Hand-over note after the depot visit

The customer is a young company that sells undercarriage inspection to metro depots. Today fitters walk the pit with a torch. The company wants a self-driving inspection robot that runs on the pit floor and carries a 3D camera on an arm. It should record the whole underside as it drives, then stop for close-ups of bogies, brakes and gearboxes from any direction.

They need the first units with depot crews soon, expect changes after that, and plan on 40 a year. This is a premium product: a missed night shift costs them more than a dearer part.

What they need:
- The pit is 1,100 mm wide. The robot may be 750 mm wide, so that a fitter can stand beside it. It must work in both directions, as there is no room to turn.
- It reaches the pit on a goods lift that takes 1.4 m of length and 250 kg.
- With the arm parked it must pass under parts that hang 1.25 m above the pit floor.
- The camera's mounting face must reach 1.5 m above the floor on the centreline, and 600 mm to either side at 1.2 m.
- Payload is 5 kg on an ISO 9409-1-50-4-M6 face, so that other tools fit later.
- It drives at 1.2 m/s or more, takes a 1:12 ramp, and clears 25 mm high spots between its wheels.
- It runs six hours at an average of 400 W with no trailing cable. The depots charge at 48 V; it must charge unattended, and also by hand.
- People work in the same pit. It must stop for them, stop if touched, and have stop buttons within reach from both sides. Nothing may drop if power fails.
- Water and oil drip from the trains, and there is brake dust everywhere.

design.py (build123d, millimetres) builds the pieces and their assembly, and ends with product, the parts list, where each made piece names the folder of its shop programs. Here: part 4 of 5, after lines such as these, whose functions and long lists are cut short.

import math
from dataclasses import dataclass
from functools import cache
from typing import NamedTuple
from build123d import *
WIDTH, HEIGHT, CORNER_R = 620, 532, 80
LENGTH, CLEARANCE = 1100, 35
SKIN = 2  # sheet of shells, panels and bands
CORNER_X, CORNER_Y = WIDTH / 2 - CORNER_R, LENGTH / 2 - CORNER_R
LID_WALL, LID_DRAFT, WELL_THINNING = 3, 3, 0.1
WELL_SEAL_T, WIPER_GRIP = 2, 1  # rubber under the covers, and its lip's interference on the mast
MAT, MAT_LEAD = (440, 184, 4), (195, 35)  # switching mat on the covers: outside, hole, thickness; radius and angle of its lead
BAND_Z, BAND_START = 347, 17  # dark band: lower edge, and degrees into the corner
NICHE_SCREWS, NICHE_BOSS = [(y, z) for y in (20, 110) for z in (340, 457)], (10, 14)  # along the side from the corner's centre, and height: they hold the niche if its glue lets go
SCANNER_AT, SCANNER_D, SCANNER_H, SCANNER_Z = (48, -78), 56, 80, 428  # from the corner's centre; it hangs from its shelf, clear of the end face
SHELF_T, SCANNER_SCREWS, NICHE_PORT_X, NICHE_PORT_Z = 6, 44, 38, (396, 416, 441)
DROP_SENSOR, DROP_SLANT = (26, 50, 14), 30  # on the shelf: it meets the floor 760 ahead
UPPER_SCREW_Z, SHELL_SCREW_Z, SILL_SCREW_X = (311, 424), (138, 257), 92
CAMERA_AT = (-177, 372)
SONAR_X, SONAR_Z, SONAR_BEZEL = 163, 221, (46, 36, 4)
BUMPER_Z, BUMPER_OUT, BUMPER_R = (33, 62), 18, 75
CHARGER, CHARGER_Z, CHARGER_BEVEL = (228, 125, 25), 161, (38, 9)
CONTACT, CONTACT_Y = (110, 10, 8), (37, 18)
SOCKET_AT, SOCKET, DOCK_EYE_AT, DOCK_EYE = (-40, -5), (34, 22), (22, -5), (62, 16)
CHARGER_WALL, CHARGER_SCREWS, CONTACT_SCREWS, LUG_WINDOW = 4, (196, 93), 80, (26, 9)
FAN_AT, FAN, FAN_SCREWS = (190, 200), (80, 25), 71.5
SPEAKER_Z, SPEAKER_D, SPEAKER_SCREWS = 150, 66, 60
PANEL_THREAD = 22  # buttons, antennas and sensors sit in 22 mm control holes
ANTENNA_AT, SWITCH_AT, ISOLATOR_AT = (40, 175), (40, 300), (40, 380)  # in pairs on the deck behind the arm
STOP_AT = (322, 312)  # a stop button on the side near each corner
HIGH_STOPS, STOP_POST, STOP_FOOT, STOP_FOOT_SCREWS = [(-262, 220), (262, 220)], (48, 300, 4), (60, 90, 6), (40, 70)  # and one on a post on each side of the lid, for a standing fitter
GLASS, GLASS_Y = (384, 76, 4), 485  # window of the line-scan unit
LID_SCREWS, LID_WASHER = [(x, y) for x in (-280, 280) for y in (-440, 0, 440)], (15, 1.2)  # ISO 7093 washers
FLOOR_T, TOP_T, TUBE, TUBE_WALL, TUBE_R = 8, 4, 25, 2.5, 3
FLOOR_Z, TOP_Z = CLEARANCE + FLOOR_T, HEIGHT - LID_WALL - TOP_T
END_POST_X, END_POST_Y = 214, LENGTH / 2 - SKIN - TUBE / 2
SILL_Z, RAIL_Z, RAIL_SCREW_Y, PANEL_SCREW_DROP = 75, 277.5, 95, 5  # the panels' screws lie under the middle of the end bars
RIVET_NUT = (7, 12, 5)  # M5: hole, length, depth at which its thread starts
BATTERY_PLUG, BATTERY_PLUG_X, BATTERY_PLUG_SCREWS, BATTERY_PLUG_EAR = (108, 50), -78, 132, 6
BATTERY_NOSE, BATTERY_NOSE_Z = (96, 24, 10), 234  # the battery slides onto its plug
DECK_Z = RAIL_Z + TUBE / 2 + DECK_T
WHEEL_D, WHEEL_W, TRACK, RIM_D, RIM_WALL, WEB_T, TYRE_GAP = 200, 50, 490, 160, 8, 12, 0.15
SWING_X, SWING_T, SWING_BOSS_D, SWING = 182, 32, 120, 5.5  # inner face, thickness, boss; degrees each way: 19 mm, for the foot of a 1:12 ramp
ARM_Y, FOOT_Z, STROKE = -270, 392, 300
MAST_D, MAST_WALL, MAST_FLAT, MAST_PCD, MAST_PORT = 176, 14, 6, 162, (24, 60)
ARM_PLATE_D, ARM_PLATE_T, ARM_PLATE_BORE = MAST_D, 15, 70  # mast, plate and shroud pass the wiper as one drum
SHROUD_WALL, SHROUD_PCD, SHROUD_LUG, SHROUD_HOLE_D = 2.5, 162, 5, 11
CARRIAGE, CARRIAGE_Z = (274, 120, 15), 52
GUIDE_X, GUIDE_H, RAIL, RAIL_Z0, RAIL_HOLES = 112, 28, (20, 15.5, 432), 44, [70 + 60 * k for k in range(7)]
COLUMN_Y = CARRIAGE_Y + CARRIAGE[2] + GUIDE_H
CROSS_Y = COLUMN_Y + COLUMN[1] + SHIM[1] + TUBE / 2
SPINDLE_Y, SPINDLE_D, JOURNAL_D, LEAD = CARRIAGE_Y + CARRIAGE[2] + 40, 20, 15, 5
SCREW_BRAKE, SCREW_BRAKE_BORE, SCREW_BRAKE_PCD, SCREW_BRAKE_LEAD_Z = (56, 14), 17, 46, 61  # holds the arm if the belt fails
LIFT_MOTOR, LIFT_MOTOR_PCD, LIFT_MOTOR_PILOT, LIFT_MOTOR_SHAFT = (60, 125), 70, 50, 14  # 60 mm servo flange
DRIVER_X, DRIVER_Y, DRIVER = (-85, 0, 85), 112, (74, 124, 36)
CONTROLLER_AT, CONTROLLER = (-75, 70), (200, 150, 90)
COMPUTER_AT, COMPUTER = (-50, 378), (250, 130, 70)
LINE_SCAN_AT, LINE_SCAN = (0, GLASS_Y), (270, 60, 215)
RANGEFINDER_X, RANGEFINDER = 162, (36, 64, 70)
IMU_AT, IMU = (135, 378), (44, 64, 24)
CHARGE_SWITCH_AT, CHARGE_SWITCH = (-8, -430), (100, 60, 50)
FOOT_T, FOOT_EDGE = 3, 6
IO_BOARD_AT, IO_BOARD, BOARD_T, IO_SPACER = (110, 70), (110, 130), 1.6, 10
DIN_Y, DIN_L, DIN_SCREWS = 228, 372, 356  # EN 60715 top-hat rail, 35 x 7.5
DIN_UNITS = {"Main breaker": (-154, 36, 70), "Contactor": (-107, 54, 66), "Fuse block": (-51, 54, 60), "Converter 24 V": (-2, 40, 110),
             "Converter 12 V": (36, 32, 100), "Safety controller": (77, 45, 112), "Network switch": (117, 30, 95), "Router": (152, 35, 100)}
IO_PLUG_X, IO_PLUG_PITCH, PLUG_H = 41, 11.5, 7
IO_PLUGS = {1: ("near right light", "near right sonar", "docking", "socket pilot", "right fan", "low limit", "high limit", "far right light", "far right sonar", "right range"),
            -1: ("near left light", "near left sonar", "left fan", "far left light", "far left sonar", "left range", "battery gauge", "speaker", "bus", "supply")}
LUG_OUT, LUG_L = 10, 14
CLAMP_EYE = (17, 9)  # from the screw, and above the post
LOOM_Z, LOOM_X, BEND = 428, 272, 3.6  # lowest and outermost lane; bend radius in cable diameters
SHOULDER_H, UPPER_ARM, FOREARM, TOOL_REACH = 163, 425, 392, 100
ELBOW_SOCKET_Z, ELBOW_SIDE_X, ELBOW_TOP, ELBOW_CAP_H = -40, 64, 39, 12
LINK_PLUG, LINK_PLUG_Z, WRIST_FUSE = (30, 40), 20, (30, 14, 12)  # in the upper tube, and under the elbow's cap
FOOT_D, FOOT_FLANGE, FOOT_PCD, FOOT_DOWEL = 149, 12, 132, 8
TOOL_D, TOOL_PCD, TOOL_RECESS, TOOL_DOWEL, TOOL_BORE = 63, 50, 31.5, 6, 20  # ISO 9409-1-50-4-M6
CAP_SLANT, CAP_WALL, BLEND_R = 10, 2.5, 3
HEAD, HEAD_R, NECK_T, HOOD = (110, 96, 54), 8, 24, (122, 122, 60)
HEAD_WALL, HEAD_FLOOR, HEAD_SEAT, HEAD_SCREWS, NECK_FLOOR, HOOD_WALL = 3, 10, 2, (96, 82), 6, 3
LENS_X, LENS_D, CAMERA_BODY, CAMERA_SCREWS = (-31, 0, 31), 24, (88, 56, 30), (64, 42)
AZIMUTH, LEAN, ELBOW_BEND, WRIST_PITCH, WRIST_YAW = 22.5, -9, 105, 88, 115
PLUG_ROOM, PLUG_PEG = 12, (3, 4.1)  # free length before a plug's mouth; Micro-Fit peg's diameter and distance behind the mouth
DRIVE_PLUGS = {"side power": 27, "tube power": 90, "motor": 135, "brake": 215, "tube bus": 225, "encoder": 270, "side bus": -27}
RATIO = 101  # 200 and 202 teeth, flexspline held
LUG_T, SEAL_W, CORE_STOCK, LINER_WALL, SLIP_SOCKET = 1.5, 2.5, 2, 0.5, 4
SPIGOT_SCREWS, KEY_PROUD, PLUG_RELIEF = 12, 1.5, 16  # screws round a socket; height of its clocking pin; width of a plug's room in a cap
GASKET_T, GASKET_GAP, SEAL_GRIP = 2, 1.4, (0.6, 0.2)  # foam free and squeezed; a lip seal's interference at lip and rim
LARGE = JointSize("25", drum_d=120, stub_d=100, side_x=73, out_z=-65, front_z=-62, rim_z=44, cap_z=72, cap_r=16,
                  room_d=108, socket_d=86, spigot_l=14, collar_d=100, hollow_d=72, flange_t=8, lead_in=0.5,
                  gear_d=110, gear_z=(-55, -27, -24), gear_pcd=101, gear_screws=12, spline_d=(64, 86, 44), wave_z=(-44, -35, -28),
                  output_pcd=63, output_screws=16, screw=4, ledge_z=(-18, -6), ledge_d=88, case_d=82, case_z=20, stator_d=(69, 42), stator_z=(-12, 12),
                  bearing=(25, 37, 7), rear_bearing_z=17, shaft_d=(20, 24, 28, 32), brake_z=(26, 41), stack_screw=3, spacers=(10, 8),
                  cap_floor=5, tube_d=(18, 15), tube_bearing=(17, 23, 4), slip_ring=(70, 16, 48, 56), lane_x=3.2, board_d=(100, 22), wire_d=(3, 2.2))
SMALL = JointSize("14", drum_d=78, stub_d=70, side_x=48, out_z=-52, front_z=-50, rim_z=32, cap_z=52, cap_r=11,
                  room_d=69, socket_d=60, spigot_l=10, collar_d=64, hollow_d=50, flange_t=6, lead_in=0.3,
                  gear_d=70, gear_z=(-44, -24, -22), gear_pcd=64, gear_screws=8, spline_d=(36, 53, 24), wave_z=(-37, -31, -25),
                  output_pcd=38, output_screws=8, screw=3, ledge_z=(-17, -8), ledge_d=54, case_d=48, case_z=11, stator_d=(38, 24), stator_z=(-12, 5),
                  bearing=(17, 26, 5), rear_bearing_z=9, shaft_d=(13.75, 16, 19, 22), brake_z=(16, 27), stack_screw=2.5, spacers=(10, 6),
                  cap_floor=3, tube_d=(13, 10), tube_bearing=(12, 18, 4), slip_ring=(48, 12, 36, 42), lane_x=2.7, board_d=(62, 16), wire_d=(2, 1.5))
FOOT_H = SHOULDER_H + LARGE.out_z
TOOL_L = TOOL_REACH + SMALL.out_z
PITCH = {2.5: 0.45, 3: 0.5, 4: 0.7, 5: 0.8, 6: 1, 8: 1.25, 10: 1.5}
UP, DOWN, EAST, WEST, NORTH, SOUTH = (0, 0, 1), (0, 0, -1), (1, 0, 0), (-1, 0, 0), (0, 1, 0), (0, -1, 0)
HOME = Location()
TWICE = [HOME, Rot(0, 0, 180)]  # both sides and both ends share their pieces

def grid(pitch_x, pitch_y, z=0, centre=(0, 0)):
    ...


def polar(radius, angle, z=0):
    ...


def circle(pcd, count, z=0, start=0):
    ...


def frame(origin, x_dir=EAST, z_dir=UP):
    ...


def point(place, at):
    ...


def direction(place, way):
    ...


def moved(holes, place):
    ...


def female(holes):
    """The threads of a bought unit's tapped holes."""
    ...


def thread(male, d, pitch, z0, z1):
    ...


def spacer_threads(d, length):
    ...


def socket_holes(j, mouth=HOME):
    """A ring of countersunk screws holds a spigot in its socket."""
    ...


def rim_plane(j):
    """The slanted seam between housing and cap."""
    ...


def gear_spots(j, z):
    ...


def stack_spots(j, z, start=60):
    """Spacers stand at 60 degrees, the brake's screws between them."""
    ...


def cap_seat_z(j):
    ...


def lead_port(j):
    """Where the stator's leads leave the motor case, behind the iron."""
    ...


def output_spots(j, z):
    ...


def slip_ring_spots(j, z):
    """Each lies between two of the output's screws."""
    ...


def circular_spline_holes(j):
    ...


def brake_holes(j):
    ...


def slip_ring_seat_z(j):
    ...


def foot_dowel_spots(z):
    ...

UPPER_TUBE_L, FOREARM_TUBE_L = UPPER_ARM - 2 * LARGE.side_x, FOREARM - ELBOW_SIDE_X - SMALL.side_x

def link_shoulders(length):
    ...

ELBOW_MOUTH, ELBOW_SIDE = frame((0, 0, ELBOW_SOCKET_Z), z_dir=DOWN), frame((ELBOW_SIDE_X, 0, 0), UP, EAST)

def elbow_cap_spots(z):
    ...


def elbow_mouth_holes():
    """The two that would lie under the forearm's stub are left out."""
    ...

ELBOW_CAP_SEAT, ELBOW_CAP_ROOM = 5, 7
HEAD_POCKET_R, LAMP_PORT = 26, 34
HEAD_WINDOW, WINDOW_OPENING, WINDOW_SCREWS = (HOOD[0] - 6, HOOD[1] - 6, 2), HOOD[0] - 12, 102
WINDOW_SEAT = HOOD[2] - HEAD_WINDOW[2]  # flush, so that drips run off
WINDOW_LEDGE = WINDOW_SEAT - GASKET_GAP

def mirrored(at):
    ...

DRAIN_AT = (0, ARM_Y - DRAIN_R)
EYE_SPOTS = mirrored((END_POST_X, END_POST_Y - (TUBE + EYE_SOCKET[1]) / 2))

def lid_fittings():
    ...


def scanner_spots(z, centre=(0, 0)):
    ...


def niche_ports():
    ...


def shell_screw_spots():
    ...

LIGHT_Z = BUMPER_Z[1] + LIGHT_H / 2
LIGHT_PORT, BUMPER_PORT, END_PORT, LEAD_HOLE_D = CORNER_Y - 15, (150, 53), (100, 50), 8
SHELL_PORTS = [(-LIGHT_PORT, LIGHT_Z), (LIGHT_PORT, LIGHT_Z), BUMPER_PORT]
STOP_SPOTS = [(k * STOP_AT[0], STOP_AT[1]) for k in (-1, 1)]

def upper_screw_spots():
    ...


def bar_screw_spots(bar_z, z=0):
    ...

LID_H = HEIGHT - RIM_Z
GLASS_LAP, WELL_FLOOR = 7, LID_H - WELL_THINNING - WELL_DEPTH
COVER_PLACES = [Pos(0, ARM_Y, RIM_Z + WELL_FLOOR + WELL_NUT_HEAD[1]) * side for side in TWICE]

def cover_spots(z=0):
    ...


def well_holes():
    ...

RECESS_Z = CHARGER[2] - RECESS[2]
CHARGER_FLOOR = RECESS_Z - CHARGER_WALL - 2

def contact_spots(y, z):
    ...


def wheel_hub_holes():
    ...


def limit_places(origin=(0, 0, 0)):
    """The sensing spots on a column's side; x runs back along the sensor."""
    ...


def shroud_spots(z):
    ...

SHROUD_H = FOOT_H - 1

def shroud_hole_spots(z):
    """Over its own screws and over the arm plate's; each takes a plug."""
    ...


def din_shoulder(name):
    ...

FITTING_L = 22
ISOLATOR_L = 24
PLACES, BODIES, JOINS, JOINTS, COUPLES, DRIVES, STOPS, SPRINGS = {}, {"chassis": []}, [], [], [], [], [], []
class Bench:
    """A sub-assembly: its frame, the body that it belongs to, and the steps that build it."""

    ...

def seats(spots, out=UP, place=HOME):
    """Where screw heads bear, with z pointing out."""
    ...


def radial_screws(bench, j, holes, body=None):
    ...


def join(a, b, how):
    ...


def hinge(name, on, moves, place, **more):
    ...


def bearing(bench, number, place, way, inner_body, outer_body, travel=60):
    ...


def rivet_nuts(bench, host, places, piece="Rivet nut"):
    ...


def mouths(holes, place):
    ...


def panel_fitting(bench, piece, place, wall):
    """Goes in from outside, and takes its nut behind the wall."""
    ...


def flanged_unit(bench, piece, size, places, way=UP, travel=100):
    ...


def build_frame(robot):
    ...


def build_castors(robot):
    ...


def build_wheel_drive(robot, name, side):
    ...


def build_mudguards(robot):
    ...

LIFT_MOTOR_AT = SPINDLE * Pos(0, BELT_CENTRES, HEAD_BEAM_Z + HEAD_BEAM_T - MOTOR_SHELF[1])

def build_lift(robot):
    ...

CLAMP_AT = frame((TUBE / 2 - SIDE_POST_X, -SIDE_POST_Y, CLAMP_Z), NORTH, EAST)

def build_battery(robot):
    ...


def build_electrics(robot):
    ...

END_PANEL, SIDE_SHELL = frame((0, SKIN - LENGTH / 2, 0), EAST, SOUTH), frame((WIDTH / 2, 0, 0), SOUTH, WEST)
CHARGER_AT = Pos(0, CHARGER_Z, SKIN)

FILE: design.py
NICHE_AT = Pos(CORNER_X, -CORNER_Y, 0)


def build_scanner(shell, host, side):
    """The niche goes in from behind, and its scanner out through the opening."""
    niche = Bench(f"{shell.name} scanner", at=side * NICHE_AT)
    shelf = niche.put("Scanner shelf")
    join(niche.put_all("Wall bush", seats(niche_ports(), NORTH), NORTH, 10), shelf, "press")
    niche.put("Laser scanner", Pos(*SCANNER_AT, SCANNER_Z), SOUTH)
    niche.put("Drop sensor", Pos(*SCANNER_AT, SCANNER_Z + SHELF_T), SOUTH)
    niche.screw("Cap screw M4x16", seats(scanner_spots(SCANNER_Z + SHELF_T + FOOT_T, SCANNER_AT)))
    shell.mount(niche, [(-120, 0, 24), (0, 0, 150)])
    join(shelf, host, "glue")  # The scanner shelf has an elastic bond: polyurethane, on primed faces.
    shell.screw("Tapping screw 2.9x13", seats([(CORNER_Y - y, z, 0) for y, z in NICHE_SCREWS], DOWN))


def build_lid(robot):
    lid = Bench("lid", at=Pos(0, 0, HEIGHT))
    top = lid.put("Lid", Pos(0, 0, -LID_H))
    drain = lid.put("Drain", Pos(*DRAIN_AT, WELL_FLOOR - LID_H))
    join([lid.put("Deck glass", Pos(0, GLASS_Y, 0)), drain], top, "glue")
    join(lid.put_all("Lid plug", [Pos(*at, 0) for at in EYE_SPOTS]), top, "press")
    rivet_nuts(lid, top, mouths(well_holes(), Pos(0, 0, -LID_H)), "Flanged rivet nut")
    *fittings, isolator_at = lid_fittings()
    for piece, at in zip(("Antenna", "Antenna", "Key switch", "Power button", "Release switch"), fittings):
        panel_fitting(lid, piece, Pos(*at, 0), LID_WALL)
    lid.put("Isolator", Pos(*isolator_at, -LID_WALL), DOWN, 50)
    lid.put("Panel nut", Pos(*isolator_at, 0), UP, 40)
    robot.mount(lid)
    robot.put_all("Lid washer", [Pos(*at, HEIGHT) for at in LID_SCREWS], UP, 10)
    robot.screw("Button screw M5x16", seats([(*at, HEIGHT + LID_WASHER[1]) for at in LID_SCREWS]))
    join(robot.put("Drain hose", Pos(*DRAIN_AT, 0), DOWN, 460), drain, "press")
    for k, place in enumerate(COVER_PLACES, 1):
        half = Bench(f"well cover {k}", at=place)
        cover = half.put("Well cover")
        join([half.put("Well seal", Pos(0, 0, -WELL_SEAL_T), DOWN), half.put("Well mat", Pos(0, 0, SKIN))], cover, "glue")
        robot.mount(half)
        robot.screw("Button screw M5x16", seats(cover_spots(SKIN), UP, place))
    for x, y in HIGH_STOPS:
        post = Bench(f"{'right' if x > 0 else 'left'} stop post", at=Pos(x, y, HEIGHT))
        post.put("Stop post")
        panel_fitting(post, "Stop button", Pos(0, 0, STOP_POST[1]), STOP_POST[2])
        robot.mount(post)  # Its foot stands on a bead of sealant, drawn with no thickness.
        robot.screw("Cap screw M5x20", seats(grid(*STOP_FOOT_SCREWS, STOP_FOOT[2]), UP, post.at))


def build_skin(robot):
    charger = Bench("charging block", at=END_PANEL * CHARGER_AT)
    block = charger.put("Charging block")
    charger.put_all("Contact bar", [Pos(0, y, RECESS_Z) for y in CONTACT_Y])
    charger.screw("Cap screw M4x12", seats([at for y in CONTACT_Y for at in contact_spots(y, CHARGER_FLOOR)], DOWN))
    lugs = [frame((0, y, RECESS_Z), z_dir=DOWN) for y in CONTACT_Y]  # They bear on the bars themselves, not on nylon.
    charger.put_all("Cable lug", lugs, DOWN)
    charger.screw("Cap screw M4x8", [place * Pos(0, 0, 1) for place in lugs])
    join([charger.put("Charging socket", Pos(*SOCKET_AT, RECESS_Z)), charger.put("Docking sensor", Pos(*DOCK_EYE_AT, RECESS_Z))], block, "glue")

    charging, door = [Bench(f"lower panel {k}", at=side * END_PANEL) for k, side in enumerate(TWICE, 1)]
    for k, panel in enumerate((charging, door)):
        sheet = panel.put(("Charging panel", "Speaker panel")[k])
        join(panel.put("Wall bush", frame((*END_PORT, 0), z_dir=DOWN), DOWN, 10), sheet, "press")
        join(panel.put("End bumper", END_PANEL.inverse()), sheet, "glue")
        for x in (-SONAR_X, SONAR_X):
            panel_fitting(panel, "Ultrasonic sensor", Pos(x, SONAR_Z, SKIN), SKIN)
        if k:
            panel.put("Speaker", frame((0, SPEAKER_Z, 0), z_dir=DOWN), DOWN)
            panel.screw("Button screw M4x10", seats(grid(SPEAKER_SCREWS, SPEAKER_SCREWS, SKIN, (0, SPEAKER_Z))))
        else:
            panel.mount(charger)
            panel.screw("Tapping screw 4.2x13", seats(grid(*CHARGER_SCREWS, 0, (0, CHARGER_Z)), DOWN))
    robot.mount(charging, SOUTH)
    robot.screw("Button screw M5x16", seats(bar_screw_spots(SILL_Z, SKIN), UP, charging.at))

    shells = []
    for k, side in enumerate(TWICE, 1):
        shell = Bench(f"side {k}", at=side * SIDE_SHELL)
        shells.append(shell.put("Side shell"))
        build_scanner(shell, shells[-1], side)
        for at in STOP_SPOTS:
            panel_fitting(shell, "Stop button", frame((*at, 0), z_dir=DOWN), SKIN)
        join(shell.put("Window band", Pos(0, BAND_Z, -SKIN), DOWN), shells[-1], "glue")  # An elastic bond: acrylic foam tape 0.5 thick, drawn with no thickness
        join(shell.put_all("Wall bush", [Pos(*at, SKIN) for at in SHELL_PORTS], UP, 10), shells[-1], "press")
        join(shell.put("Side bumper", SIDE_SHELL.inverse(), DOWN, 150), shells[-1], "glue")
        shell.put("Fan", Pos(*FAN_AT, SKIN))
        shell.screw("Button screw M4x10", seats(grid(FAN_SCREWS, FAN_SCREWS, 0, FAN_AT), DOWN))
        robot.mount(shell, direction(side, EAST), 150)
        robot.screw("Button screw M5x16", seats([(*at, 0) for at in shell_screw_spots()], DOWN, shell.at))

    for side in TWICE:
        panel = Bench(f"upper panel {len(PLACES.get('Upper panel', [])) + 1}", at=side * END_PANEL * Pos(0, 0, SKIN))
        panel.put("Upper panel")
        panel_fitting(panel, "End camera", Pos(*CAMERA_AT, SKIN), SKIN)
        robot.mount(panel, direction(side, SOUTH))
        robot.screw("Button screw M5x16", seats([(*at, SKIN) for at in upper_screw_spots()] + [(k * END_POST_X, z, 0) for k in (-1, 1) for z in SHELL_SCREW_Z], UP, panel.at))

    for turn, (x, y) in zip((180, 90, 270, 0), mirrored((CORNER_X, CORNER_Y))):
        place = Pos(x, y, BUMPER_Z[1]) * Rot(0, 0, turn)
        out = polar(1, turn + 45)
        join([robot.put("LED strip", place, out), robot.put("Light lens", place, out)], shells[x < 0], "glue")
    robot.mount(door, NORTH)
    robot.screw("Button screw M5x16", seats(bar_screw_spots(SILL_Z, SKIN) + bar_screw_spots(RAIL_Z, SKIN), UP, door.at))


# ---------------------------------------------------------------- Arm: each joint's housing frame and its output's frame
def onward(j, output):
    """The socket that takes an output flange."""
    return output * Pos(0, 0, j.out_z)


FOOT_AT = Pos(0, ARM_Y, FOOT_Z + FOOT_H) * Rot(0, 0, AZIMUTH)
OUT_1 = FOOT_AT * Pos(0, 0, -LARGE.out_z)
AT_1 = OUT_1 * Rot(0, 0, 90)
OUT_2 = AT_1 * LARGE.side * Pos(0, 0, -LARGE.out_z)
AT_2 = OUT_2 * Rot(0, 0, LEAN)
AT_3 = AT_2 * Pos(UPPER_ARM, 0, 0) * Rot(0, 0, 180)
OUT_3 = AT_3 * Rot(0, 0, ELBOW_BEND - 180)
ELBOW_AT = onward(LARGE, OUT_3) * ELBOW_MOUTH.inverse()
AT_4 = ELBOW_AT * Pos(FOREARM, 0, 0) * Rot(0, 0, 180)
OUT_4 = AT_4 * Rot(0, 0, WRIST_PITCH)
AT_5 = onward(SMALL, OUT_4) * SMALL.side.inverse()
OUT_5 = AT_5 * Rot(0, 0, WRIST_YAW)
AT_6 = onward(SMALL, OUT_5) * SMALL.side.inverse()
TOOL_AT = onward(SMALL, AT_6)
HEAD_AT = TOOL_AT * frame((0, 0, HEAD_SEAT - TOOL_L), NORTH, DOWN) * Rot(0, 0, 180)
# Name, size, housing's frame and link, output's frame and link, range from the pose.
ARM = [("base", LARGE, AT_1, "shoulder link", OUT_1, "carriage", (-360 - AZIMUTH, 360 - AZIMUTH)),
       ("shoulder", LARGE, AT_2, "upper arm", OUT_2, "shoulder link", (-360 - LEAN, 360 - LEAN)),
       ("elbow", LARGE, AT_3, "upper arm", OUT_3, "forearm", (-160 - ELBOW_BEND, 160 - ELBOW_BEND)),
       ("wrist 1", SMALL, AT_4, "forearm", OUT_4, "wrist 1 link", (-270 - WRIST_PITCH, 450 - WRIST_PITCH)),
       ("wrist 2", SMALL, AT_5, "wrist 1 link", OUT_5, "wrist 2 link", (-270 - WRIST_YAW, 450 - WRIST_YAW)),
       ("flange", SMALL, AT_6, "wrist 2 link", AT_6, "tool", (-180, 180))]
# By size: bearings of rotor and centre tube; screws of gear, output, brake, cap and slip ring; rated and peak N m.
# Rated: the large motor's 1.59 N m times the ratio, eight tenths efficient; the small gear's limit for mean torque. The boards limit the peaks.
JOINT_KIT = {"25": ("6805", "6703", "M4x45", "M4x16", "M3x30", "M3x10", "M3x16", 128, 150),
             "14": ("6803", "6701", "M3x35", "M3x12", "M2.5x25", "M2.5x6", "M2.5x12", 14, 28)}


def clocking_pin(bench, j, host, shoulder):
    """It fits the socket's keyway, so that a link goes on one way only."""
    place = shoulder * frame((0, j.socket_d / 2 + KEY_PROUD, -j.spigot_l / 2), z_dir=SOUTH)
    join(bench.put(f"Dowel {j.screw}x{2 * j.screw}", place, direction(shoulder, NORTH), 20), host, "press")


def build_joint(name, j, at, link, out_at, out_link, span):
    n, spin = j.name, f"{name} rotor"
    number, tube_number, gear_screw, output_screw, brake_screw, cap_screw, slip_screw, rated, peak = JOINT_KIT[n]
    spindle = Bench(spin, spin, at)
    shaft, rotor = spindle.put(f"Rotor shaft {n}"), spindle.put(f"Rotor {n}")
    join(rotor, shaft, "glue")

    motor = Bench(f"{name} motor", link, at)
    case = motor.put(f"Motor case {n}")
    out = polar(1, DRIVE_PLUGS["motor"])
    join(motor.put(f"Lead bush {n}", frame(lead_port(j), UP, out), out, 20), case, "press")
    front = bearing(motor, number, Pos(0, 0, j.gear_z[2]), UP, spin, link)
    stator = motor.put(f"Stator {n}")
    motor.mount(spindle)
    rear = bearing(motor, number, Pos(0, 0, j.rear_bearing_z), UP, spin, link)
    shield = motor.put(f"End shield {n}")
    _, disc = motor.put_unit({f"Brake {n}": link, f"Brake disc {n}": spin})
    motor.screw(f"Cap screw {brake_screw}", seats(stack_spots(j, j.brake_z[1], 0)))
    # The thin outer rings are bonded: pressed as well as the inner ones, they would lose their play.
    join([stator, front[1]], case, "glue")
    join(rear[1], shield, "glue")

    output = Bench(f"{name} output", out_link, out_at)
    flange, tube = output.put(f"Output flange {n}"), output.put(f"Centre tube {n}")
    join(tube, flange, "press")
    clocking_pin(output, j, flange, Pos(0, 0, j.out_z))

    joint = Bench(name, link, at)
    turn = at.inverse() * out_at
    housing = joint.put(f"Housing {n}")
    joint.mount(motor, DOWN, 130)
    gear = [joint.copy(f"Gear case {n}"), joint.copy(f"Flexspline {n}"), joint.copy(f"Circular spline {n}", turn, out_link), joint.copy(f"Wave generator {n}", body=spin)]
    joint.step(gear, DOWN, 60)
    join([front[0], rear[0], disc, gear[3]], shaft, "press")
    joint.screw(f"Cap screw {gear_screw}", seats(gear_spots(j, j.gear_z[0]), DOWN))
    join(joint.put(f"Lip seal {n}", way=DOWN), housing, "press")
    join(joint.put(f"Input seal {n}", turn, DOWN, body=out_link), gear[2], "press")
    joint.mount(output, DOWN, 130)
    joint.screw(f"Cap screw {output_screw}", seats(output_spots(j, j.floor_z), DOWN, turn), out_link)
    _, slip_rotor = joint.put_unit({f"Slip ring {n}": out_link, f"Slip rotor {n}": link}, turn, DOWN, 40)
    joint.screw(f"Cap screw {slip_screw}", seats(slip_ring_spots(j, slip_ring_seat_z(j)), DOWN, turn), out_link)
    join(joint.put(f"Motor encoder ring {n}", body=spin), shaft, "glue")
    join(joint.put(f"Output encoder ring {n}", turn, body=out_link), tube, "glue")
    inner, outer = bearing(joint, tube_number, Pos(0, 0, j.encoder_z + 1), UP, out_link, link)
    join(inner, tube, "press")
    read_head = joint.put(f"Read head {n}")
    liner = joint.put(f"Cable liner {n}", travel=130)
    join([outer, liner], read_head, "glue")
    join(liner, slip_rotor, "press")
    joint.put_all(f"Spacer M{j.stack_screw}x{j.spacers[0]}", [Pos(spot) for spot in stack_spots(j, j.brake_z[1] + LUG_T)])
    joint.put(f"Drive board {n}", Pos(0, 0, j.board_z))
    joint.put_all(f"Spacer M{j.stack_screw}x{j.spacers[1]}", [Pos(spot) for spot in stack_spots(j, j.board_z + BOARD_T)])
    joint.put(f"Cap gasket {n}", rim_plane(j).location * Pos(0, 0, (GASKET_GAP - GASKET_T) / 2))
    joint.put(f"Cap {n}")
    joint.screw(f"Cap screw {cap_screw}", seats(stack_spots(j, cap_seat_z(j))))

    housing_moves = name in ("base", "shoulder")
    hinge(name, *((out_link, link) if housing_moves else (link, out_link)), at, range=list(span))
    hinge(spin, link, spin, at)
    COUPLES.append({"follows": spin, "drive": name, "ratio": -RATIO if housing_moves else RATIO, "between": [gear[3], gear[2]], "unit": True})
    DRIVES.append({"joint": name, "by": [stator, rotor], "rated": rated, "peak": peak, "speed": 180, "brake": True})
    return joint


def plug(bench, other, j, mouth, link, sign=1, holes=None):
    """Pushes a spigot into the socket at mouth (with sign -1, the socket over the spigot), and screws it."""
    bench.mount(other, direction(mouth, (0, 0, sign)), 60)
    radial_screws(bench, j, holes or socket_holes(j, mouth), link)


def link_tube(piece, j, length, link, place):
    bench = Bench(piece.lower(), link, place)
    tube = bench.put(piece)
    if j is LARGE:
        join(bench.put("Link plug", Pos(0, 0, LINK_PLUG_Z), DOWN), tube, "glue")
    for shoulder in link_shoulders(length):
        clocking_pin(bench, j, tube, shoulder)
    return bench


NECK_AT = Pos(0, 0, HEAD[2])
HOOD_AT = NECK_AT * Pos(0, 0, NECK_T)
LAMP_Y = 47


def build_head(arm):
    head = Bench("head", "tool", HEAD_AT)
    to_flange = HEAD_AT.inverse() * TOOL_AT
    flange = head.put("Tool flange", to_flange)
    join(head.put("Dowel 6x14", Pos(polar(TOOL_PCD / 2, -90, HEAD_SEAT - 7))), flange, "press")
    housing = head.put("Head housing")
    join(head.put("Head grommet", Pos(0, 0, HEAD_FLOOR)), housing, "press")
    head.screw("Cap screw M6x16", seats(circle(TOOL_PCD, 4, HEAD_FLOOR, 45)))
    camera = Bench("camera", "tool", HEAD_AT * NECK_AT)
    neck = camera.put("Head neck")
    join(camera.put("Lead bush 25", Pos(0, -LAMP_PORT, NECK_FLOOR), UP, 30), neck, "press")
    camera.put("Stereo camera", way=DOWN)
    camera.screw("Cap screw M3x12", seats(grid(*CAMERA_SCREWS, NECK_FLOOR)))
    head.mount(camera)
    hood = head.put("Head hood", HOOD_AT)
    head.screw("Cap screw M4x40", seats(grid(*HEAD_SCREWS, HOOD_WALL), UP, HOOD_AT))
    join(head.put_all("Head lamp", [HOOD_AT * Pos(0, k * LAMP_Y, HOOD_WALL) for k in (-1, 1)]), hood, "glue")
    head.put("Window gasket", HOOD_AT * Pos(0, 0, WINDOW_LEDGE + (GASKET_GAP - GASKET_T) / 2))
    head.put("Head window", HOOD_AT * Pos(0, 0, WINDOW_SEAT))
    head.screw("Tapping screw 2.9x13", seats(grid(WINDOW_SCREWS, WINDOW_SCREWS, WINDOW_SEAT + HEAD_WINDOW[2]), UP, HOOD_AT))
    plug(arm, head, SMALL, TOOL_AT, "tool", -1)


def build_arm(robot):
    j1, j2, j3, j4, j5, j6 = [build_joint(*row) for row in ARM]
    plate_at = FOOT_AT * Pos(0, 0, -FOOT_H - ARM_PLATE_T)
    arm = Bench("arm", "carriage")
    plate = arm.put("Arm plate", plate_at)
    join(arm.put_all("Dowel 8x20", [plate_at * Pos(at) for at in foot_dowel_spots(ARM_PLATE_T - 10)]), plate, "press")
    arm.put("Foot", FOOT_AT)
    arm.screw("Cap screw M8x25", seats(circle(FOOT_PCD, 4, FOOT_FLANGE - FOOT_H), UP, FOOT_AT))
    plug(arm, j1, LARGE, FOOT_AT, "carriage")
    shrouds = {}
    for place in [FOOT_AT * Pos(0, 0, -FOOT_H) * side for side in TWICE]:
        shrouds[arm.put("Foot shroud", place, direction(place, EAST))] = place
        arm.screw("Cap screw M4x12", seats(shroud_spots(SHROUD_LUG), UP, place), path=[(0, 0, 230)])
    plug(arm, j2, LARGE, AT_1 * LARGE.side, "shoulder link")
    plug(arm, link_tube("Upper tube", LARGE, UPPER_TUBE_L, "upper arm", AT_2 * LARGE.side), LARGE, AT_2 * LARGE.side, "upper arm")
    plug(arm, j3, LARGE, AT_3 * LARGE.side, "upper arm", -1)

    forearm = Bench("forearm", "forearm")
    forearm.put("Elbow", ELBOW_AT)
    plug(forearm, link_tube("Forearm tube", SMALL, FOREARM_TUBE_L, "forearm", ELBOW_AT * ELBOW_SIDE), SMALL, ELBOW_AT * ELBOW_SIDE, "forearm")
    plug(forearm, j4, SMALL, AT_4 * SMALL.side, "forearm", -1)
    plug(forearm, j5, SMALL, AT_5 * SMALL.side, "wrist 1 link", -1)
    plug(forearm, j6, SMALL, AT_6 * SMALL.side, "wrist 2 link", -1)
    build_head(forearm)
    cap = Bench("elbow cap", "forearm", ELBOW_AT * Pos(0, 0, ELBOW_TOP))
    join(cap.put("Elbow cap"), cap.put("Wrist fuse", Pos(0, 0, ELBOW_CAP_ROOM), DOWN), "glue")
    forearm.mount(cap, direction(ELBOW_AT, UP))
    forearm.screw("Cap screw M3x12", seats(elbow_cap_spots(ELBOW_TOP + ELBOW_CAP_SEAT), UP, ELBOW_AT))
    plug(arm, forearm, LARGE, ELBOW_AT * ELBOW_MOUTH, "forearm", -1, moved(elbow_mouth_holes(), ELBOW_AT))

    robot.mount(arm, UP, 180)
    robot.screw("Cap screw M6x30", seats(circle(MAST_PCD, 4, ARM_PLATE_T, 45), UP, plate_at), "carriage", [(0, 0, 280)])
    for shroud, place in shrouds.items():
        join(robot.put_all("Shroud plug", seats(shroud_hole_spots(SHROUD_H), UP, place), UP, 4, "carriage"), shroud, "press")


def build_robot():
    robot = Bench("robot")
    build_frame(robot)
    build_castors(robot)
    flanged_unit(robot, "Servo driver", DRIVER, [Pos(x, DRIVER_Y, FLOOR_Z) for x in DRIVER_X], [(0, 0, 10), (460, 0, 0)])
    flanged_unit(robot, "Charging contactor", CHARGE_SWITCH, [Pos(*CHARGE_SWITCH_AT, FLOOR_Z)], [(0, 0, 60), (0, -200, 0)])
    for name, side in zip(("right", "left"), TWICE):
        build_wheel_drive(robot, name, side)
    build_lift(robot)
    build_mudguards(robot)
    build_battery(robot)
    build_electrics(robot)
    build_skin(robot)
    build_lid(robot)
    build_arm(robot)
    return robot.steps


# ================================================================ Cables
CABLES = []
RED, BLACK, ORANGE, SIGNAL, DATA = "red rubber", "black rubber", "orange rubber", "grey rubber", "#2a6fb0 rubber"
BUS_D, CAMERA_D, SENSOR_D = 2, 3, 3


def on(body, place, *corners):
    return [(body, Vector(point(place, at))) for at in corners]


def fixed(*corners):
    return on("chassis", HOME, *corners)


def cable(d, finish, corners):
    """A cable along corners (body, point), each rounded to the bend radius."""
    ways = [(b - a).normalized() for (_, a), (_, b) in zip(corners, corners[1:])]
    through = [(*corners[0], ways[0])]
    for (body, at), before, after in zip(corners[1:], ways, ways[1:]):
        half = math.radians(before.get_angle(after)) / 2
        back = max(BEND * d * math.tan(half), 1)
        crown = at + (after - before).normalized() * BEND * d * (1 / math.cos(half) - 1) if half > 0.4 else None
        through += [(body, at - before * back, before), *([(body, crown, (before + after).normalized())] if crown else []), (body, at + after * back, after)]
    through.append((*corners[-1], ways[-1]))
    CABLES.append({"d": d, "finish": finish, "through": [[body, point(HOME, at), point(HOME, way)] for body, at, way in through]})


# ---------------------------------------------------------------- In the arm
# Each lead lies in one link and ends at a slip ring. A board's leads are plugged in before it is screwed down; their other ends hang out of
# the side socket, and plug into the next slip ring before its spigot goes in. Leads down a liner get their plug housings after threading.
def at_plug(at, name):
    """A joint's frame, turned so that x points to one of its board's plugs."""
    return at * Rot(0, 0, DRIVE_PLUGS[name])


def lane(j, wire):
    """Where a wire lies across a liner, beside the camera's lead; wire is +1 or -1 for the supply, 0 for the bus."""
    return (j.lane_x, wire * (j.wire_d[0] / 2 + 0.1))


def tube_lead(row, wire):
    """From the plug on top of the board down the liner to the slip ring's rotor."""
    _, j, at, link, *_ = row
    (x, y), z = lane(j, wire), j.board_z + BOARD_T + 3.2
    contact_r = j.board_d[1] / 2 + PLUG_ROOM + 6 * abs(wire)
    return on(link, at_plug(at, "tube power" if wire else "tube bus"), (contact_r, y, z), (x, y, z), (x, y, j.floor_z - SLIP_SOCKET))


def side_face(j):
    """How far from a joint's axis a slip ring in its side socket has its face."""
    return j.side_x + j.slip_z - j.out_z


def side_lane(j, wire):
    return (j.slip_ring[0] / (9 if wire else -9), lane(j, wire)[1] + 0.5)


def side_lead(row, wire, *beyond):
    """From the plug under the board, down beside the motor and to the side socket, or beyond it into a tube."""
    _, j, at, link, *_ = row
    y, z = side_lane(j, wire)
    x0, y0, _ = point(at_plug(HOME, "side power" if wire else "side bus"), (j.plug_r, lane(j, wire)[1], 0))
    return on(link, at, (x0, y0, j.board_z - PLUG_H), (x0, y0, z), *[(x, y, z) for x in (side_face(j), *beyond)])


def camera_lead(row, end):
    """From the slip ring's rotor up the liner, over the board, through its notch and toward the side socket."""
    _, j, at, link, *_ = row
    x, z = j.plug_r - 0.5, j.cap_z - CAP_WALL - CAMERA_D / 2 - 0.4
    return on(link, at, (0, 0, j.floor_z - SLIP_SOCKET), (0, 0, z), (x, 0, z), (x, 0, 0), (end, 0, 0))


def wire_joint(row):
    _, j, at, link, *_ = row
    under, d, port_z = j.board_z - PLUG_H, j.wire_d[1], lead_port(j)[2]
    for k, colour in ((-1, "brown rubber"), (0, BLACK), (1, SIGNAL)):
        y = k * (d + 0.1)
        cable(d, colour, on(link, at_plug(at, "motor"), (j.stator_d[0] / 2 - 2.5, y, port_z), (j.plug_r, y, port_z), (j.plug_r, y, under)))
    coil_z = j.brake_z[1] - 6
    cable(1.2, RED, on(link, at_plug(at, "brake"), (j.case_d / 2, 0, coil_z), (j.case_d / 2 + 4.5, 0, coil_z), (j.case_d / 2 + 4.5, 0, under)))
    r, z = j.shaft_d[1] / 2 + 9, j.encoder_z + 1
    cable(1.2, SIGNAL, on(link, at_plug(at, "encoder"), (r, 0, z), (r + 1.5, 0, z), (j.plug_r - 4.5, 0, j.board_z - 1.5), (j.plug_r - 3, 0, j.board_z - 1.5)))


def lift_loop(start, dx, dy):
    """From the deck to the clamp, in a hanging loop to the mast's port, and into the mast; dx and dy are its place in the bundle."""
    x, y, z = point(CLAMP_AT, (CLAMP_EYE[0] + dy, 0, CLAMP_EYE[1] + dx))
    port_z = CARRIAGE_Z + MAST_PORT[1] + dx
    return (fixed(*start, (start[-1][0], y, start[-1][2]), (x, y, start[-1][2]), (x, y, z - 20))
            + on("carriage", Pos(0, ARM_Y + dy, 0), (x + 60, 0, port_z - 35), (-MAST_D / 2 - 50, 0, port_z), (-dx, 0, port_z)))


def wire_arm():
    j1, j2, j3, j4, j5, j6 = ARM
    front = CONTROLLER_AT[1] - CONTROLLER[1] / 2
    reach = (LARGE.side_x + LINK_PLUG_Z, UPPER_ARM - LARGE.side_x - LINK_PLUG_Z - LINK_PLUG[1])  # from shoulder and elbow to the link plug
    elbow_face, fuse_z = ELBOW_SOCKET_Z + LARGE.out_z - LARGE.slip_z, ELBOW_TOP + ELBOW_CAP_ROOM - WRIST_FUSE[2]
    to_base = lambda x, y: on("carriage", Pos(0, ARM_Y, FOOT_Z + FOOT_H - LARGE.out_z), (x, y, LARGE.out_z - 40), (x, y, LARGE.slip_z))
    in_elbow = lambda *corners: on("forearm", ELBOW_AT, *corners)
    for wire, colour, dx, dy in ((1, RED, 3.6, 1.7), (-1, BLACK, 3.6, -1.7), (0, "green rubber", -3.6, 0)):
        large, small = (j.wire_d[0] if wire else BUS_D for j in (LARGE, SMALL))
        x, z = -152 + 8 * wire, DECK_Z + 50
        start = [(x, front, z), (x, front - 30, z), (-200 + 4 * wire, front - 30, LOOM_Z - 30 + dx)]
        cable(large, colour, lift_loop(start, dx, dy) + to_base(-dx, dy))
        for corners in (tube_lead(j1, wire), side_lead(j1, wire), tube_lead(j2, wire), side_lead(j2, wire, reach[0]), side_lead(j3, wire, reach[1]), tube_lead(j3, wire)):
            cable(large, colour, corners)
        y, z = side_lane(SMALL, wire)
        if wire == 1:
            cable(large, colour, in_elbow((-8, -y, elbow_face), (-8, -y, fuse_z)))
        x, start_z = (8, fuse_z) if wire == 1 else (0, elbow_face)
        cable(small, colour, in_elbow((x, -y, start_z), (x, -y, z)) + side_lead(j4, wire)[::-1])
        for corners in (tube_lead(j4, wire), side_lead(j5, wire), tube_lead(j5, wire), side_lead(j6, wire)):
            cable(small, colour, corners)

    x, y, z = terminal("Network switch", 0)
    start, back = [(x, y, z), (x, y, LOOM_Z - 8), (-210, y, LOOM_Z - 8)], HEAD[2] - CAMERA_BODY[2]
    for corners in (lift_loop(start, 0, 0) + to_base(0, 0), camera_lead(j1, side_face(LARGE)), camera_lead(j2, reach[0]), camera_lead(j3, reach[1]),
                    camera_lead(j4, side_face(SMALL)) + in_elbow((0, 0, 0), (0, 0, elbow_face)), camera_lead(j5, side_face(SMALL)), camera_lead(j6, side_face(SMALL)),
                    on("tool", AT_6, (0, 0, SMALL.slip_z)) + on("tool", HEAD_AT, (0, 0, back))):
        cable(CAMERA_D, DATA, corners)
    # Each lamp has a two-core lead from the camera's switched output.
    low, high, y = HEAD_FLOOR + 5, HEAD[2] + NECK_T + 18, 1 - LAMP_PORT
    for x, to_lamp in ((-1.2, [(-1.2, 6 - LAMP_Y, high)]), (1.2, [(50, y, high), (50, LAMP_Y, high), (38, LAMP_Y, high)])):
        cable(2, SIGNAL, on("tool", HEAD_AT, (x, -16, back), (x, -16, low), (x, y, low), (x, y, high), *to_lamp))
    for row in ARM:
        wire_joint(row)


# ---------------------------------------------------------------- In the body
def terminal(name, k):
    """Terminals 0 to 4 lie on a rail unit's near shoulder, 5 to 9 on its far one."""
    x, width, _ = DIN_UNITS[name]
    return (x + width * (k % 5 - 2) / 5.5, DIN_Y + (35 if k > 4 else -35), DECK_Z + din_shoulder(name))


def io_plug_spot(side, k):
    return (side * IO_PLUG_X, (k - 4.5) * IO_PLUG_PITCH)


def io_plug(name):
    (x, y), = [io_plug_spot(side, names.index(name)) for side, names in IO_PLUGS.items() if name in names]
    return (IO_BOARD_AT[0] + x, IO_BOARD_AT[1] + y, DECK_Z + IO_SPACER + BOARD_T + PLUG_H)


def socket(x, face, out):
    """Down in front of a case and into its face."""
    return [(x, face + out, DECK_Z + 36), (x, face, DECK_Z + 36)]


def loom(d, finish, start, *rest, z=None):
    """From a terminal, or from a list of corners, into the loom over the deck, across and along it, and on by the corners that follow."""
    *first, start = start if isinstance(start, list) else [start]
    z = z or LOOM_Z + 7 * (len(CABLES) % 7)
    x, y = max(-LOOM_X, min(LOOM_X, rest[0][0])), rest[0][1]
    turn = [(x, start[1], z)] if min(abs(x - start[0]), abs(y - start[1])) > 2.1 * BEND * d else []
    cable(d, finish, fixed(*first, start, (*start[:2], z), *turn, *([(x, y, z)] if (x, y, z) != rest[0] else []), *rest))

def wire_battery():
    plug_y, z = -CROSS_Y - TUBE / 2, BATTERY_NOSE_Z - 6
    isolator = [(ISOLATOR_AT[0] + dx, ISOLATOR_AT[1], HEIGHT - LID_WALL - ISOLATOR_L) for dx in (-8, 8)]
    for k, (colour, start) in enumerate(((RED, isolator[0]), (BLACK, terminal("Main breaker", 4)))):
        x, y = BATTERY_PLUG_X - 40 + 16 * k, 52 - 12 * k
        loom(7, colour, start, (-198, y, z + 12 * k), (x, y, z + 12 * k), (x, plug_y, z + 12 * k))
    loom(7, RED, isolator[1], terminal("Main breaker", 0))
    loom(SENSOR_D, SIGNAL, io_plug("battery gauge"), (-198, 28, z + 24), (BATTERY_PLUG_X, 28, z + 24), (BATTERY_PLUG_X, plug_y, z + 24))

    (x, y), top = CHARGE_SWITCH_AT, FLOOR_Z + CHARGE_SWITCH[2]
    cable(9, ORANGE, fixed((x, y + 15, top), (x, y + 15, z), (172, y + 15, z), (172, 20, z), (BATTERY_PLUG_X + 32, 20, z), (BATTERY_PLUG_X + 32, plug_y, z)))
    loom(SENSOR_D, SIGNAL, terminal("Safety controller", 1), (194, -390, 180), (x + 28, y + 20, 180), (x + 28, y + 20, top))
    for k, colour in enumerate((RED, BLACK)):
        z, down = CHARGER_Z + CONTACT_Y[k], y - 8 - 12 * k
        cable(5, colour, fixed((LUG_OUT, LUG_L - LENGTH / 2 - RECESS_Z, z), (LUG_OUT, down, z), (LUG_OUT, down, top)))
    x, z = SOCKET_AT[0], CHARGER_Z + SOCKET_AT[1]
    cable(9, ORANGE, fixed((x, FITTING_BACK, z), (x, y - 15, z), (x, y - 15, top)))
    loom(SENSOR_D, SIGNAL, io_plug("socket pilot"), (208, -390, z), (x + 10, -470, z), (x + 10, FITTING_BACK, z))


def wire_power():
    loom(7, RED, terminal("Main breaker", 5), terminal("Contactor", 0))
    loom(7, RED, terminal("Contactor", 7), terminal("Fuse block", 0))
    loom(7, BLACK, terminal("Main breaker", 9), terminal("Fuse block", 9))
    loom(5, RED, terminal("Main breaker", 7), terminal("Fuse block", 5))
    loom(6, BLACK, terminal("Fuse block", 8), terminal("Converter 24 V", 0))
    loom(5, BLACK, terminal("Converter 24 V", 1), terminal("Converter 12 V", 5))
    loom(8, BLACK, terminal("Fuse block", 6), *socket(-110, CONTROLLER_BACK, 31))
    top = FLOOR_Z + DRIVER[2]
    for k, x in enumerate(DRIVER_X):
        z = 168 + 9 * k
        loom(8, BLACK, terminal("Fuse block", 2 + k), (204, 66 - 10 * k, z), (x - 18, 68, z), (x - 18, 68, top))
    for name, k, x in (("left", -1, DRIVER_X[0]), ("right", 1, DRIVER_X[2])):
        plug_x, plug_z = k * (SWING_X - 115), WHEEL_D / 2 + 54
        cable(9, ORANGE, fixed((x + 18, 88, top), (x + 18, 88, 196)) + on(f"{name} swing arm", HOME, (plug_x, 0, 196), (plug_x, 0, plug_z)))
    motor_x, motor_y, motor_z = point(LIFT_MOTOR_AT, (LIFT_MOTOR[0] / 2, 0, -70))
    cable(7, ORANGE, fixed((18, 95, top), (18, 95, 250), (204, motor_y, 250), (204, motor_y, motor_z), (motor_x, motor_y, motor_z)))
    cable(4, ORANGE, fixed((0, SPINDLE_Y + SCREW_BRAKE[0] / 2, SCREW_BRAKE_LEAD_Z), (0, DRIVER_Y - DRIVER[1] / 2 + 2 * FOOT_EDGE, SCREW_BRAKE_LEAD_Z)))
    release = [(dx - ISOLATOR_AT[0], ISOLATOR_AT[1], HEIGHT - FITTING_L) for dx in (-6, 0, 6)]
    loom(4, BLACK, terminal("Fuse block", 7), release[0])
    loom(4, SIGNAL, release[1], *socket(-50, CONTROLLER_BACK, 20))
    loom(4, SIGNAL, release[2], (198, 36, 216), (DRIVER_X[2] - 6, 82, 216), (DRIVER_X[2] - 6, 82, top))
    loom(SENSOR_D, SIGNAL, scan(-10)[::-1], (198, -2, 192), (DRIVER_X[2] + 18, 68, 192), (DRIVER_X[2] + 18, 68, top))
    loom(4, SIGNAL, terminal("Safety controller", 0), *socket(-70, CONTROLLER_BACK, 20))
    loom(4, SIGNAL, terminal("Safety controller", 0), (198, 25, 200), (DRIVER_X[2] + 30, 75, 200), (DRIVER_X[2] + 30, 75, top))
    loom(4, DATA, terminal("Network switch", 8), (198, 12, 210), (DRIVER_X[2] + 6, 68, 210), (DRIVER_X[2] + 6, 68, top))
    for a, b in zip(DRIVER_X, DRIVER_X[1:]):
        cable(4, SIGNAL, fixed((a + 6, 112, top), (a + 6, 112, top + 25), (b - 6, 112, top + 25), (b - 6, 112, top)))


FITTING_BACK = 16 - LENGTH / 2 - RECESS_Z
CONTROLLER_BACK, COMPUTER_FRONT, LINE_SCAN_FRONT = CONTROLLER_AT[1] + CONTROLLER[1] / 2, COMPUTER_AT[1] - COMPUTER[1] / 2, GLASS_Y - LINE_SCAN[1] / 2


def scan(x):
    """Into the line-scan unit's face."""
    return [(x, LINE_SCAN_FRONT - 22, DECK_Z + 100), (x, LINE_SCAN_FRONT, DECK_Z + 100)]


def wire_deck():
    loom(4, BLACK, terminal("Converter 24 V", 5), terminal("Safety controller", 1))
    loom(4, BLACK, terminal("Converter 24 V", 6), terminal("Network switch", 1))
    loom(4, BLACK, terminal("Converter 24 V", 3), *socket(-140, COMPUTER_FRONT, -20))
    loom(4, BLACK, terminal("Converter 24 V", 4), io_plug("supply"))
    loom(4, BLACK, terminal("Converter 24 V", 9), *scan(20))
    loom(4, BLACK, terminal("Converter 12 V", 2), terminal("Router", 0))
    loom(4, SIGNAL, terminal("Safety controller", 2), terminal("Contactor", 4))
    loom(SENSOR_D, SIGNAL, terminal("Safety controller", 2), *scan(50))
    loom(4, DATA, terminal("Network switch", 2), *socket(-20, COMPUTER_FRONT, -20))
    loom(4, DATA, terminal("Network switch", 3), *socket(-30, CONTROLLER_BACK, 20))
    loom(4, DATA, terminal("Network switch", 5), terminal("Router", 2))
    loom(4, DATA, terminal("Network switch", 7), *scan(90))
    loom(SENSOR_D, SIGNAL, io_plug("bus"), *socket(10, COMPUTER_FRONT, -20))
    loom(SENSOR_D, SIGNAL, terminal("Safety controller", 5), *socket(30, COMPUTER_FRONT, -20))
    z = DECK_Z + IMU[2] / 2
    cable(SENSOR_D, SIGNAL, fixed((COMPUTER_AT[0] + COMPUTER[0] / 2 - 2 * FOOT_EDGE, IMU_AT[1], z), (IMU_AT[0] - IMU[0] / 2, IMU_AT[1], z)))
    for (x, y), start in zip(lid_fittings(), (("Router", 6), ("Router", 8), ("Safety controller", 8), ("Converter 24 V", 7))):
        loom(4, SIGNAL, terminal(*start), (x, y, HEIGHT - FITTING_L))
    for x, y in mirrored((WIDTH / 2 - FITTING_L, STOP_AT[0])):
        loom(4, SIGNAL, terminal("Safety controller", 6 + (x > 0)), (x - math.copysign(32, x), y, STOP_AT[1]), (x, y, STOP_AT[1]))
    for place in COVER_PLACES:
        loom(SENSOR_D, SIGNAL, terminal("Safety controller", 2), point(place, polar(*MAT_LEAD, SKIN)), z=LOOM_Z + 14)


def wire_sensors():
    back = LENGTH / 2 - FITTING_L
    for k, end, hand, switch_port, scanner_port in ((1, "near", "right", 4, 3), (-1, "far", "left", 9, 9)):
        turned_round = lambda *corners: [(k * x, k * y, z) for x, y, z in corners]
        x, z = CAMERA_AT
        loom(4, DATA, terminal("Network switch", switch_port), *turned_round((x, -505, z), (x, -back - SKIN, z)))
        x, y = CORNER_X + NICHE_PORT_X, SCANNER_AT[1] - CORNER_Y + DROP_SENSOR[1] / 2
        starts = (terminal("Safety controller", scanner_port), socket(-80 + 20 * k, COMPUTER_FRONT, -20)[::-1], terminal("Safety controller", scanner_port - 1))
        for d, finish, start, z in zip((5, 4, SENSOR_D), (SIGNAL, DATA, SIGNAL), starts, NICHE_PORT_Z):
            loom(d, finish, start, *turned_round((x, y + (z < SCANNER_Z), z)), z=z)
        y, z = BUMPER_PORT
        loom(SENSOR_D, SIGNAL, terminal("Safety controller", 4), *turned_round((LOOM_X, -y, z), (WIDTH / 2, -y, z)))
        x, z = END_PORT
        loom(SENSOR_D, SIGNAL, terminal("Safety controller", 4), *turned_round((236, -410, 160), (236, -519, 160), (x, -519, 160), (x, -510, z), (x, -LENGTH / 2, z)))
        y, z = FAN_AT
        loom(SENSOR_D, BLACK, io_plug(f"{hand} fan"), *turned_round((260, -y, z), (WIDTH / 2 - SKIN - FAN[1], -y, z)))
        x, y = k * (RANGEFINDER_X + 10), GLASS_Y - RANGEFINDER[1] / 2 + 2 * FOOT_EDGE
        loom(SENSOR_D, SIGNAL, io_plug(f"{hand} range"), *socket(x, y, -16))
        for i, side in ((1, "right"), (-1, "left")):
            corner = lambda *corners: [(i * x, -k * y, z) for x, y, z in corners]
            loom(SENSOR_D, BLACK, io_plug(f"{end} {side} light"), *corner((292, 400, LIGHT_Z), (292, LIGHT_PORT, LIGHT_Z), (WIDTH / 2, LIGHT_PORT, LIGHT_Z)))
            loom(SENSOR_D, SIGNAL, io_plug(f"{end} {side} sonar"), *corner((222, 420, SONAR_Z), (222, back - 12, SONAR_Z), (SONAR_X, back - 12, SONAR_Z), (SONAR_X, back, SONAR_Z)))
    (low_out, low), (high_out, high) = [[point(place, (x, 0, 5)) for x in (66, 48)] for place in limit_places((GUIDE_X, COLUMN_Y, 0))]
    x, y, _ = low_out
    loom(SENSOR_D, SIGNAL, io_plug("low limit"), (210, -130, 215), (x, -120, 215), (x, y, 190), low_out, low)
    x, y, z = high_out
    loom(SENSOR_D, SIGNAL, io_plug("high limit"), (x + 70, y, 400), (x + 35, y, 400), (x + 35, y, z), high_out, high)
    x, z = DOCK_EYE_AT[0], CHARGER_Z + DOCK_EYE_AT[1]
    loom(SENSOR_D, SIGNAL, io_plug("docking"), (200, -400, z), (x, -510, z), (x, FITTING_BACK, z))
    loom(SENSOR_D, BLACK, io_plug("speaker"), (-250, 400, SPEAKER_Z), (-250, 517, SPEAKER_Z), (-150, 517, SPEAKER_Z), (-60, 526, SPEAKER_Z), (-20, 526, SPEAKER_Z))
    for x, y in HIGH_STOPS:
        loom(4, SIGNAL, terminal("Safety controller", 6 + (x > 0)), (x, y, HEIGHT + STOP_POST[1] - FITTING_L), z=LOOM_Z + 52)


def build_cables():
    wire_battery()
    wire_power()
    wire_deck()
    wire_sensors()
    wire_arm()
    return CABLES


# ================================================================ Pieces
YELLOW, GREY, BLUE, DARK = "#f7b312 paint", "#6f7279 paint", "#a9c6d8 paint", "dark grey paint"
BAR, SHEET, STEEL = "aluminium 6061-T6", "aluminium 5052-H32", "mild steel S235"


def made(folder, material, finish):
    return {"folder": folder, "material": material, "finish": finish}


def bought(what, finish, grams, threads=(), **more):
    return {"bought": what, "finish": finish, "grams": grams, **({"threads": list(threads)} if threads else {}), **more}


def joint_pieces(j, watts, brake_nm, amps, grams):
    gear, motor = f"strain wave reducer size {j.name}, 100:1, with crossed-roller output bearing", f"frameless servo motor {j.stator_d[0]} mm, 48 V {watts} W"
    brake, (number, tube_number, *_) = f"spring-applied brake 48 V {brake_nm} Nm", JOINT_KIT[j.name]
    slip, thin = f"pancake slip ring {j.slip_ring[0]} mm, 48 V {amps} A, with ways for CAN and Gigabit Ethernet", f"thin-section ball bearing {tube_number}-2RS"
    return {
        f"Housing {j.name}": made(f"housing_{j.name}", "aluminium A356", GREY),
        f"Cap {j.name}": made(f"cap_{j.name}", "PA12", BLUE),
        f"Cap gasket {j.name}": made(f"cap_gasket_{j.name}", "foam", "black rubber"),
        f"Motor case {j.name}": made(f"motor_case_{j.name}", BAR, "aluminium"),
        f"End shield {j.name}": made(f"end_shield_{j.name}", BAR, "aluminium"),
        f"Rotor shaft {j.name}": made(f"rotor_shaft_{j.name}", "alloy steel 42CrMo4", "steel"),
        f"Output flange {j.name}": made(f"output_flange_{j.name}", BAR, "aluminium"),
        f"Centre tube {j.name}": made(f"centre_tube_{j.name}", BAR, "aluminium"),
        f"Drive board {j.name}": made(f"drive_board_{j.name}", "FR4", "green plastic"),
        f"Gear case {j.name}": bought(gear, "steel", grams[0]),
        f"Flexspline {j.name}": bought(gear, "blackened steel", grams[1]),
        f"Circular spline {j.name}": bought(gear, "steel", grams[2], female(circular_spline_holes(j))),
        f"Wave generator {j.name}": bought(gear, "steel", grams[3]),
        f"Stator {j.name}": bought(motor, "copper", grams[4]),
        f"Rotor {j.name}": bought(motor, "nickel", grams[5]),
        f"Lead bush {j.name}": bought(f"silicone cable bush {2 * j.screw} mm", "black rubber", 0.2, material="silicone rubber"),
        f"Brake {j.name}": bought(brake, "blackened steel", grams[6], female(brake_holes(j))),
        f"Brake disc {j.name}": bought(brake, "steel", grams[7]),
        f"Motor encoder ring {j.name}": bought(f"magnetic encoder ring, bore {j.shaft_d[1]}", "blackened steel", 12),
        f"Output encoder ring {j.name}": bought(f"magnetic absolute encoder ring, bore {j.tube_bearing[0]}", "blackened steel", 5),
        f"Read head {j.name}": bought(f"dual encoder read head size {j.name}, 3.3 V, 19 bit, with bearing seat", "black plastic", 9),
        f"Lip seal {j.name}": bought(f"lip seal {j.collar_d}x{j.gear_d}x{SEAL_W}", "black rubber", 4, material="rubber NBR"),
        f"Input seal {j.name}": bought(f"lip seal {j.shaft_d[1]}x{j.spline_d[2]}x{SEAL_W}", "black rubber", round(0.04 * j.spline_d[2], 1), material="rubber NBR"),
        f"Cable liner {j.name}": bought(f"flanged nylon liner tube {j.liner_d}x{LINER_WALL}", "white plastic", round(0.19 * j.liner_d, 1), material="PA6"),
        f"Slip ring {j.name}": bought(slip, "black paint", grams[8]),
        f"Slip rotor {j.name}": bought(slip, "brass", grams[9]),
        f"Bearing {tube_number} inner ring": bought(thin, "steel", 1.4),
        f"Bearing {tube_number} outer ring": bought(thin, "steel", 2.2),
        f"Bearing {number} inner ring": {"bought": f"BEARING {number}"},
        f"Bearing {number} outer ring": {"bought": f"BEARING {number}"},
        **{f"Spacer M{j.stack_screw}x{length}": bought(f"hexagon spacer M{j.stack_screw}x{length}, male-female", "brass", round(0.04 * j.stack_screw * (length + 4), 1), spacer_threads(j.stack_screw, length)) for length in j.spacers},
    }


PANEL_MALE = [thread(True, PANEL_THREAD, 1.5, 0, -FITTING_L)]
RIVET_NUT_THREAD = [thread(False, 5, PITCH[5], -RIVET_NUT[2], -RIVET_NUT[1])]
WHEEL_DRIVE = "wheel drive: servo motor 48 V 750 W with brake and encoder, planetary hub gearbox 20:1"
LIFT_SERVO, BALL_SCREW, CASTOR = "servo motor 48 V 200 W with brake and encoder", "ball screw 20x5 with flanged nut", "swivel castor 100 mm, 200 kg, polyurethane"
PAIR, HOLDING_BRAKE = "double-row angular-contact bearing 3202-2RS", "spring-applied brake 48 V 1.3 Nm"
PIECES = {
    "Floor plate": made("floor_plate", STEEL, DARK),
    "Belly plate": made("belly_plate", STEEL, DARK),
    "Top plate": made("top_plate", STEEL, DARK),
    "Post": made("post", STEEL, DARK),
    "End bar": made("end_bar", STEEL, DARK),
    "Side rail": made("side_rail", STEEL, DARK),
    "Cross bar": made("cross_bar", STEEL, DARK),
    "Castor bracket": made("castor_bracket", STEEL, DARK),
    "Castor guard": made("castor_guard", "PA12", "black plastic"),
    "Mudguard": made("mudguard", SHEET, "aluminium"),
    "Battery tray": made("battery_tray", STEEL, DARK),
    "Deck": made("deck", SHEET, "aluminium"),
    "Scanner shelf": made("scanner_shelf", "PA12", "#17171c plastic"),
    "IO board": made("io_board", "FR4", "green plastic"),
    "Side shell": made("side_shell", SHEET, YELLOW),
    "Window band": made("window_band", "PC", "#17171c plastic"),
    "Upper panel": made("upper_panel", SHEET, YELLOW),
    "Charging panel": made("charging_panel", SHEET, YELLOW),
    "Speaker panel": made("speaker_panel", SHEET, YELLOW),
    "Lid": made("lid", "ABS", YELLOW),
    "Stop post": made("stop_post", "PA12", YELLOW),
    "Light lens": made("light_lens", "resin", "#35e6f0 plastic"),
    "Charging block": made("charging_block", "PA12", "#2b2a31 paint"),
    "Contact bar": made("contact_bar", "copper", "nickel"),
    "Swing arm": made("swing_arm", BAR, "aluminium"),
    "Clevis": made("clevis", BAR, "aluminium"),
    "Spring guide": made("spring_guide", "stainless steel 303", "stainless steel"),
    "Wheel spring": made("wheel_spring", "spring steel", "blackened steel"),
    "Wheel rim": made("wheel_rim", BAR, "aluminium"),
    "Lift column": made("lift_column", BAR, "aluminium"),
    "Foot beam": made("foot_beam", BAR, "aluminium"),
    "Head beam": made("head_beam", BAR, "aluminium"),
    "Bearing retainer": made("bearing_retainer", "stainless steel 304", "stainless steel"),
    "Carriage": made("carriage", BAR, "aluminium"),
    "Belt guard": made("belt_guard", "PA12", "black plastic"),
    "Nut block": made("nut_block", BAR, "aluminium"),
    "Mast": made("mast", BAR, "aluminium"),
    "Arm plate": made("arm_plate", BAR, "aluminium"),
    "Foot": made("foot", BAR, "aluminium"),
    "Upper tube": made("upper_tube", BAR, "aluminium"),
    "Forearm tube": made("forearm_tube", BAR, "aluminium"),
    "Elbow": made("elbow", "aluminium A356", GREY),
    "Elbow cap": made("elbow_cap", "PA12", BLUE),
    "Tool flange": made("tool_flange", BAR, "aluminium"),
    "Head housing": made("head_housing", BAR, "white paint"),
    "Head neck": made("head_neck", BAR, "black paint"),
    "Head hood": made("head_hood", "PA12", "#b9b4b4 paint"),
    "Head window": made("head_window", "PC", "clear"),
    "Window gasket": made("window_gasket", "foam", "black rubber"),
    "Foot shroud": made("foot_shroud", "PA12", "#3a3a40 plastic"),
    "Well cover": made("well_cover", SHEET, YELLOW),
    "Well seal": made("well_seal", "rubber EPDM", "black rubber"),
    **joint_pieces(LARGE, 500, 2, 30, (760, 160, 480, 170, 330, 110, 420, 45, 80, 35)),
    **joint_pieces(SMALL, 100, 0.4, 10, (240, 50, 130, 35, 70, 16, 95, 14, 28, 12)),
    "Castor plate": bought(CASTOR, "zinc steel", 650),
    "Castor fork": bought(CASTOR, "zinc steel", 420),
    "Castor wheel": bought(CASTOR, "#b5451d plastic", 650),
    "Wheel drive": bought(WHEEL_DRIVE, "black paint", 6800),
    "Wheel hub": bought(WHEEL_DRIVE, "steel", 900, female(wheel_hub_holes())),
    "Tyre": bought("polyurethane tyre 200x50x160 on a steel band", "#3a3a3c plastic", 1300),
    "Bush": bought("flanged bronze bush 16x20x15", "bronze", 17, material="sintered bronze"),
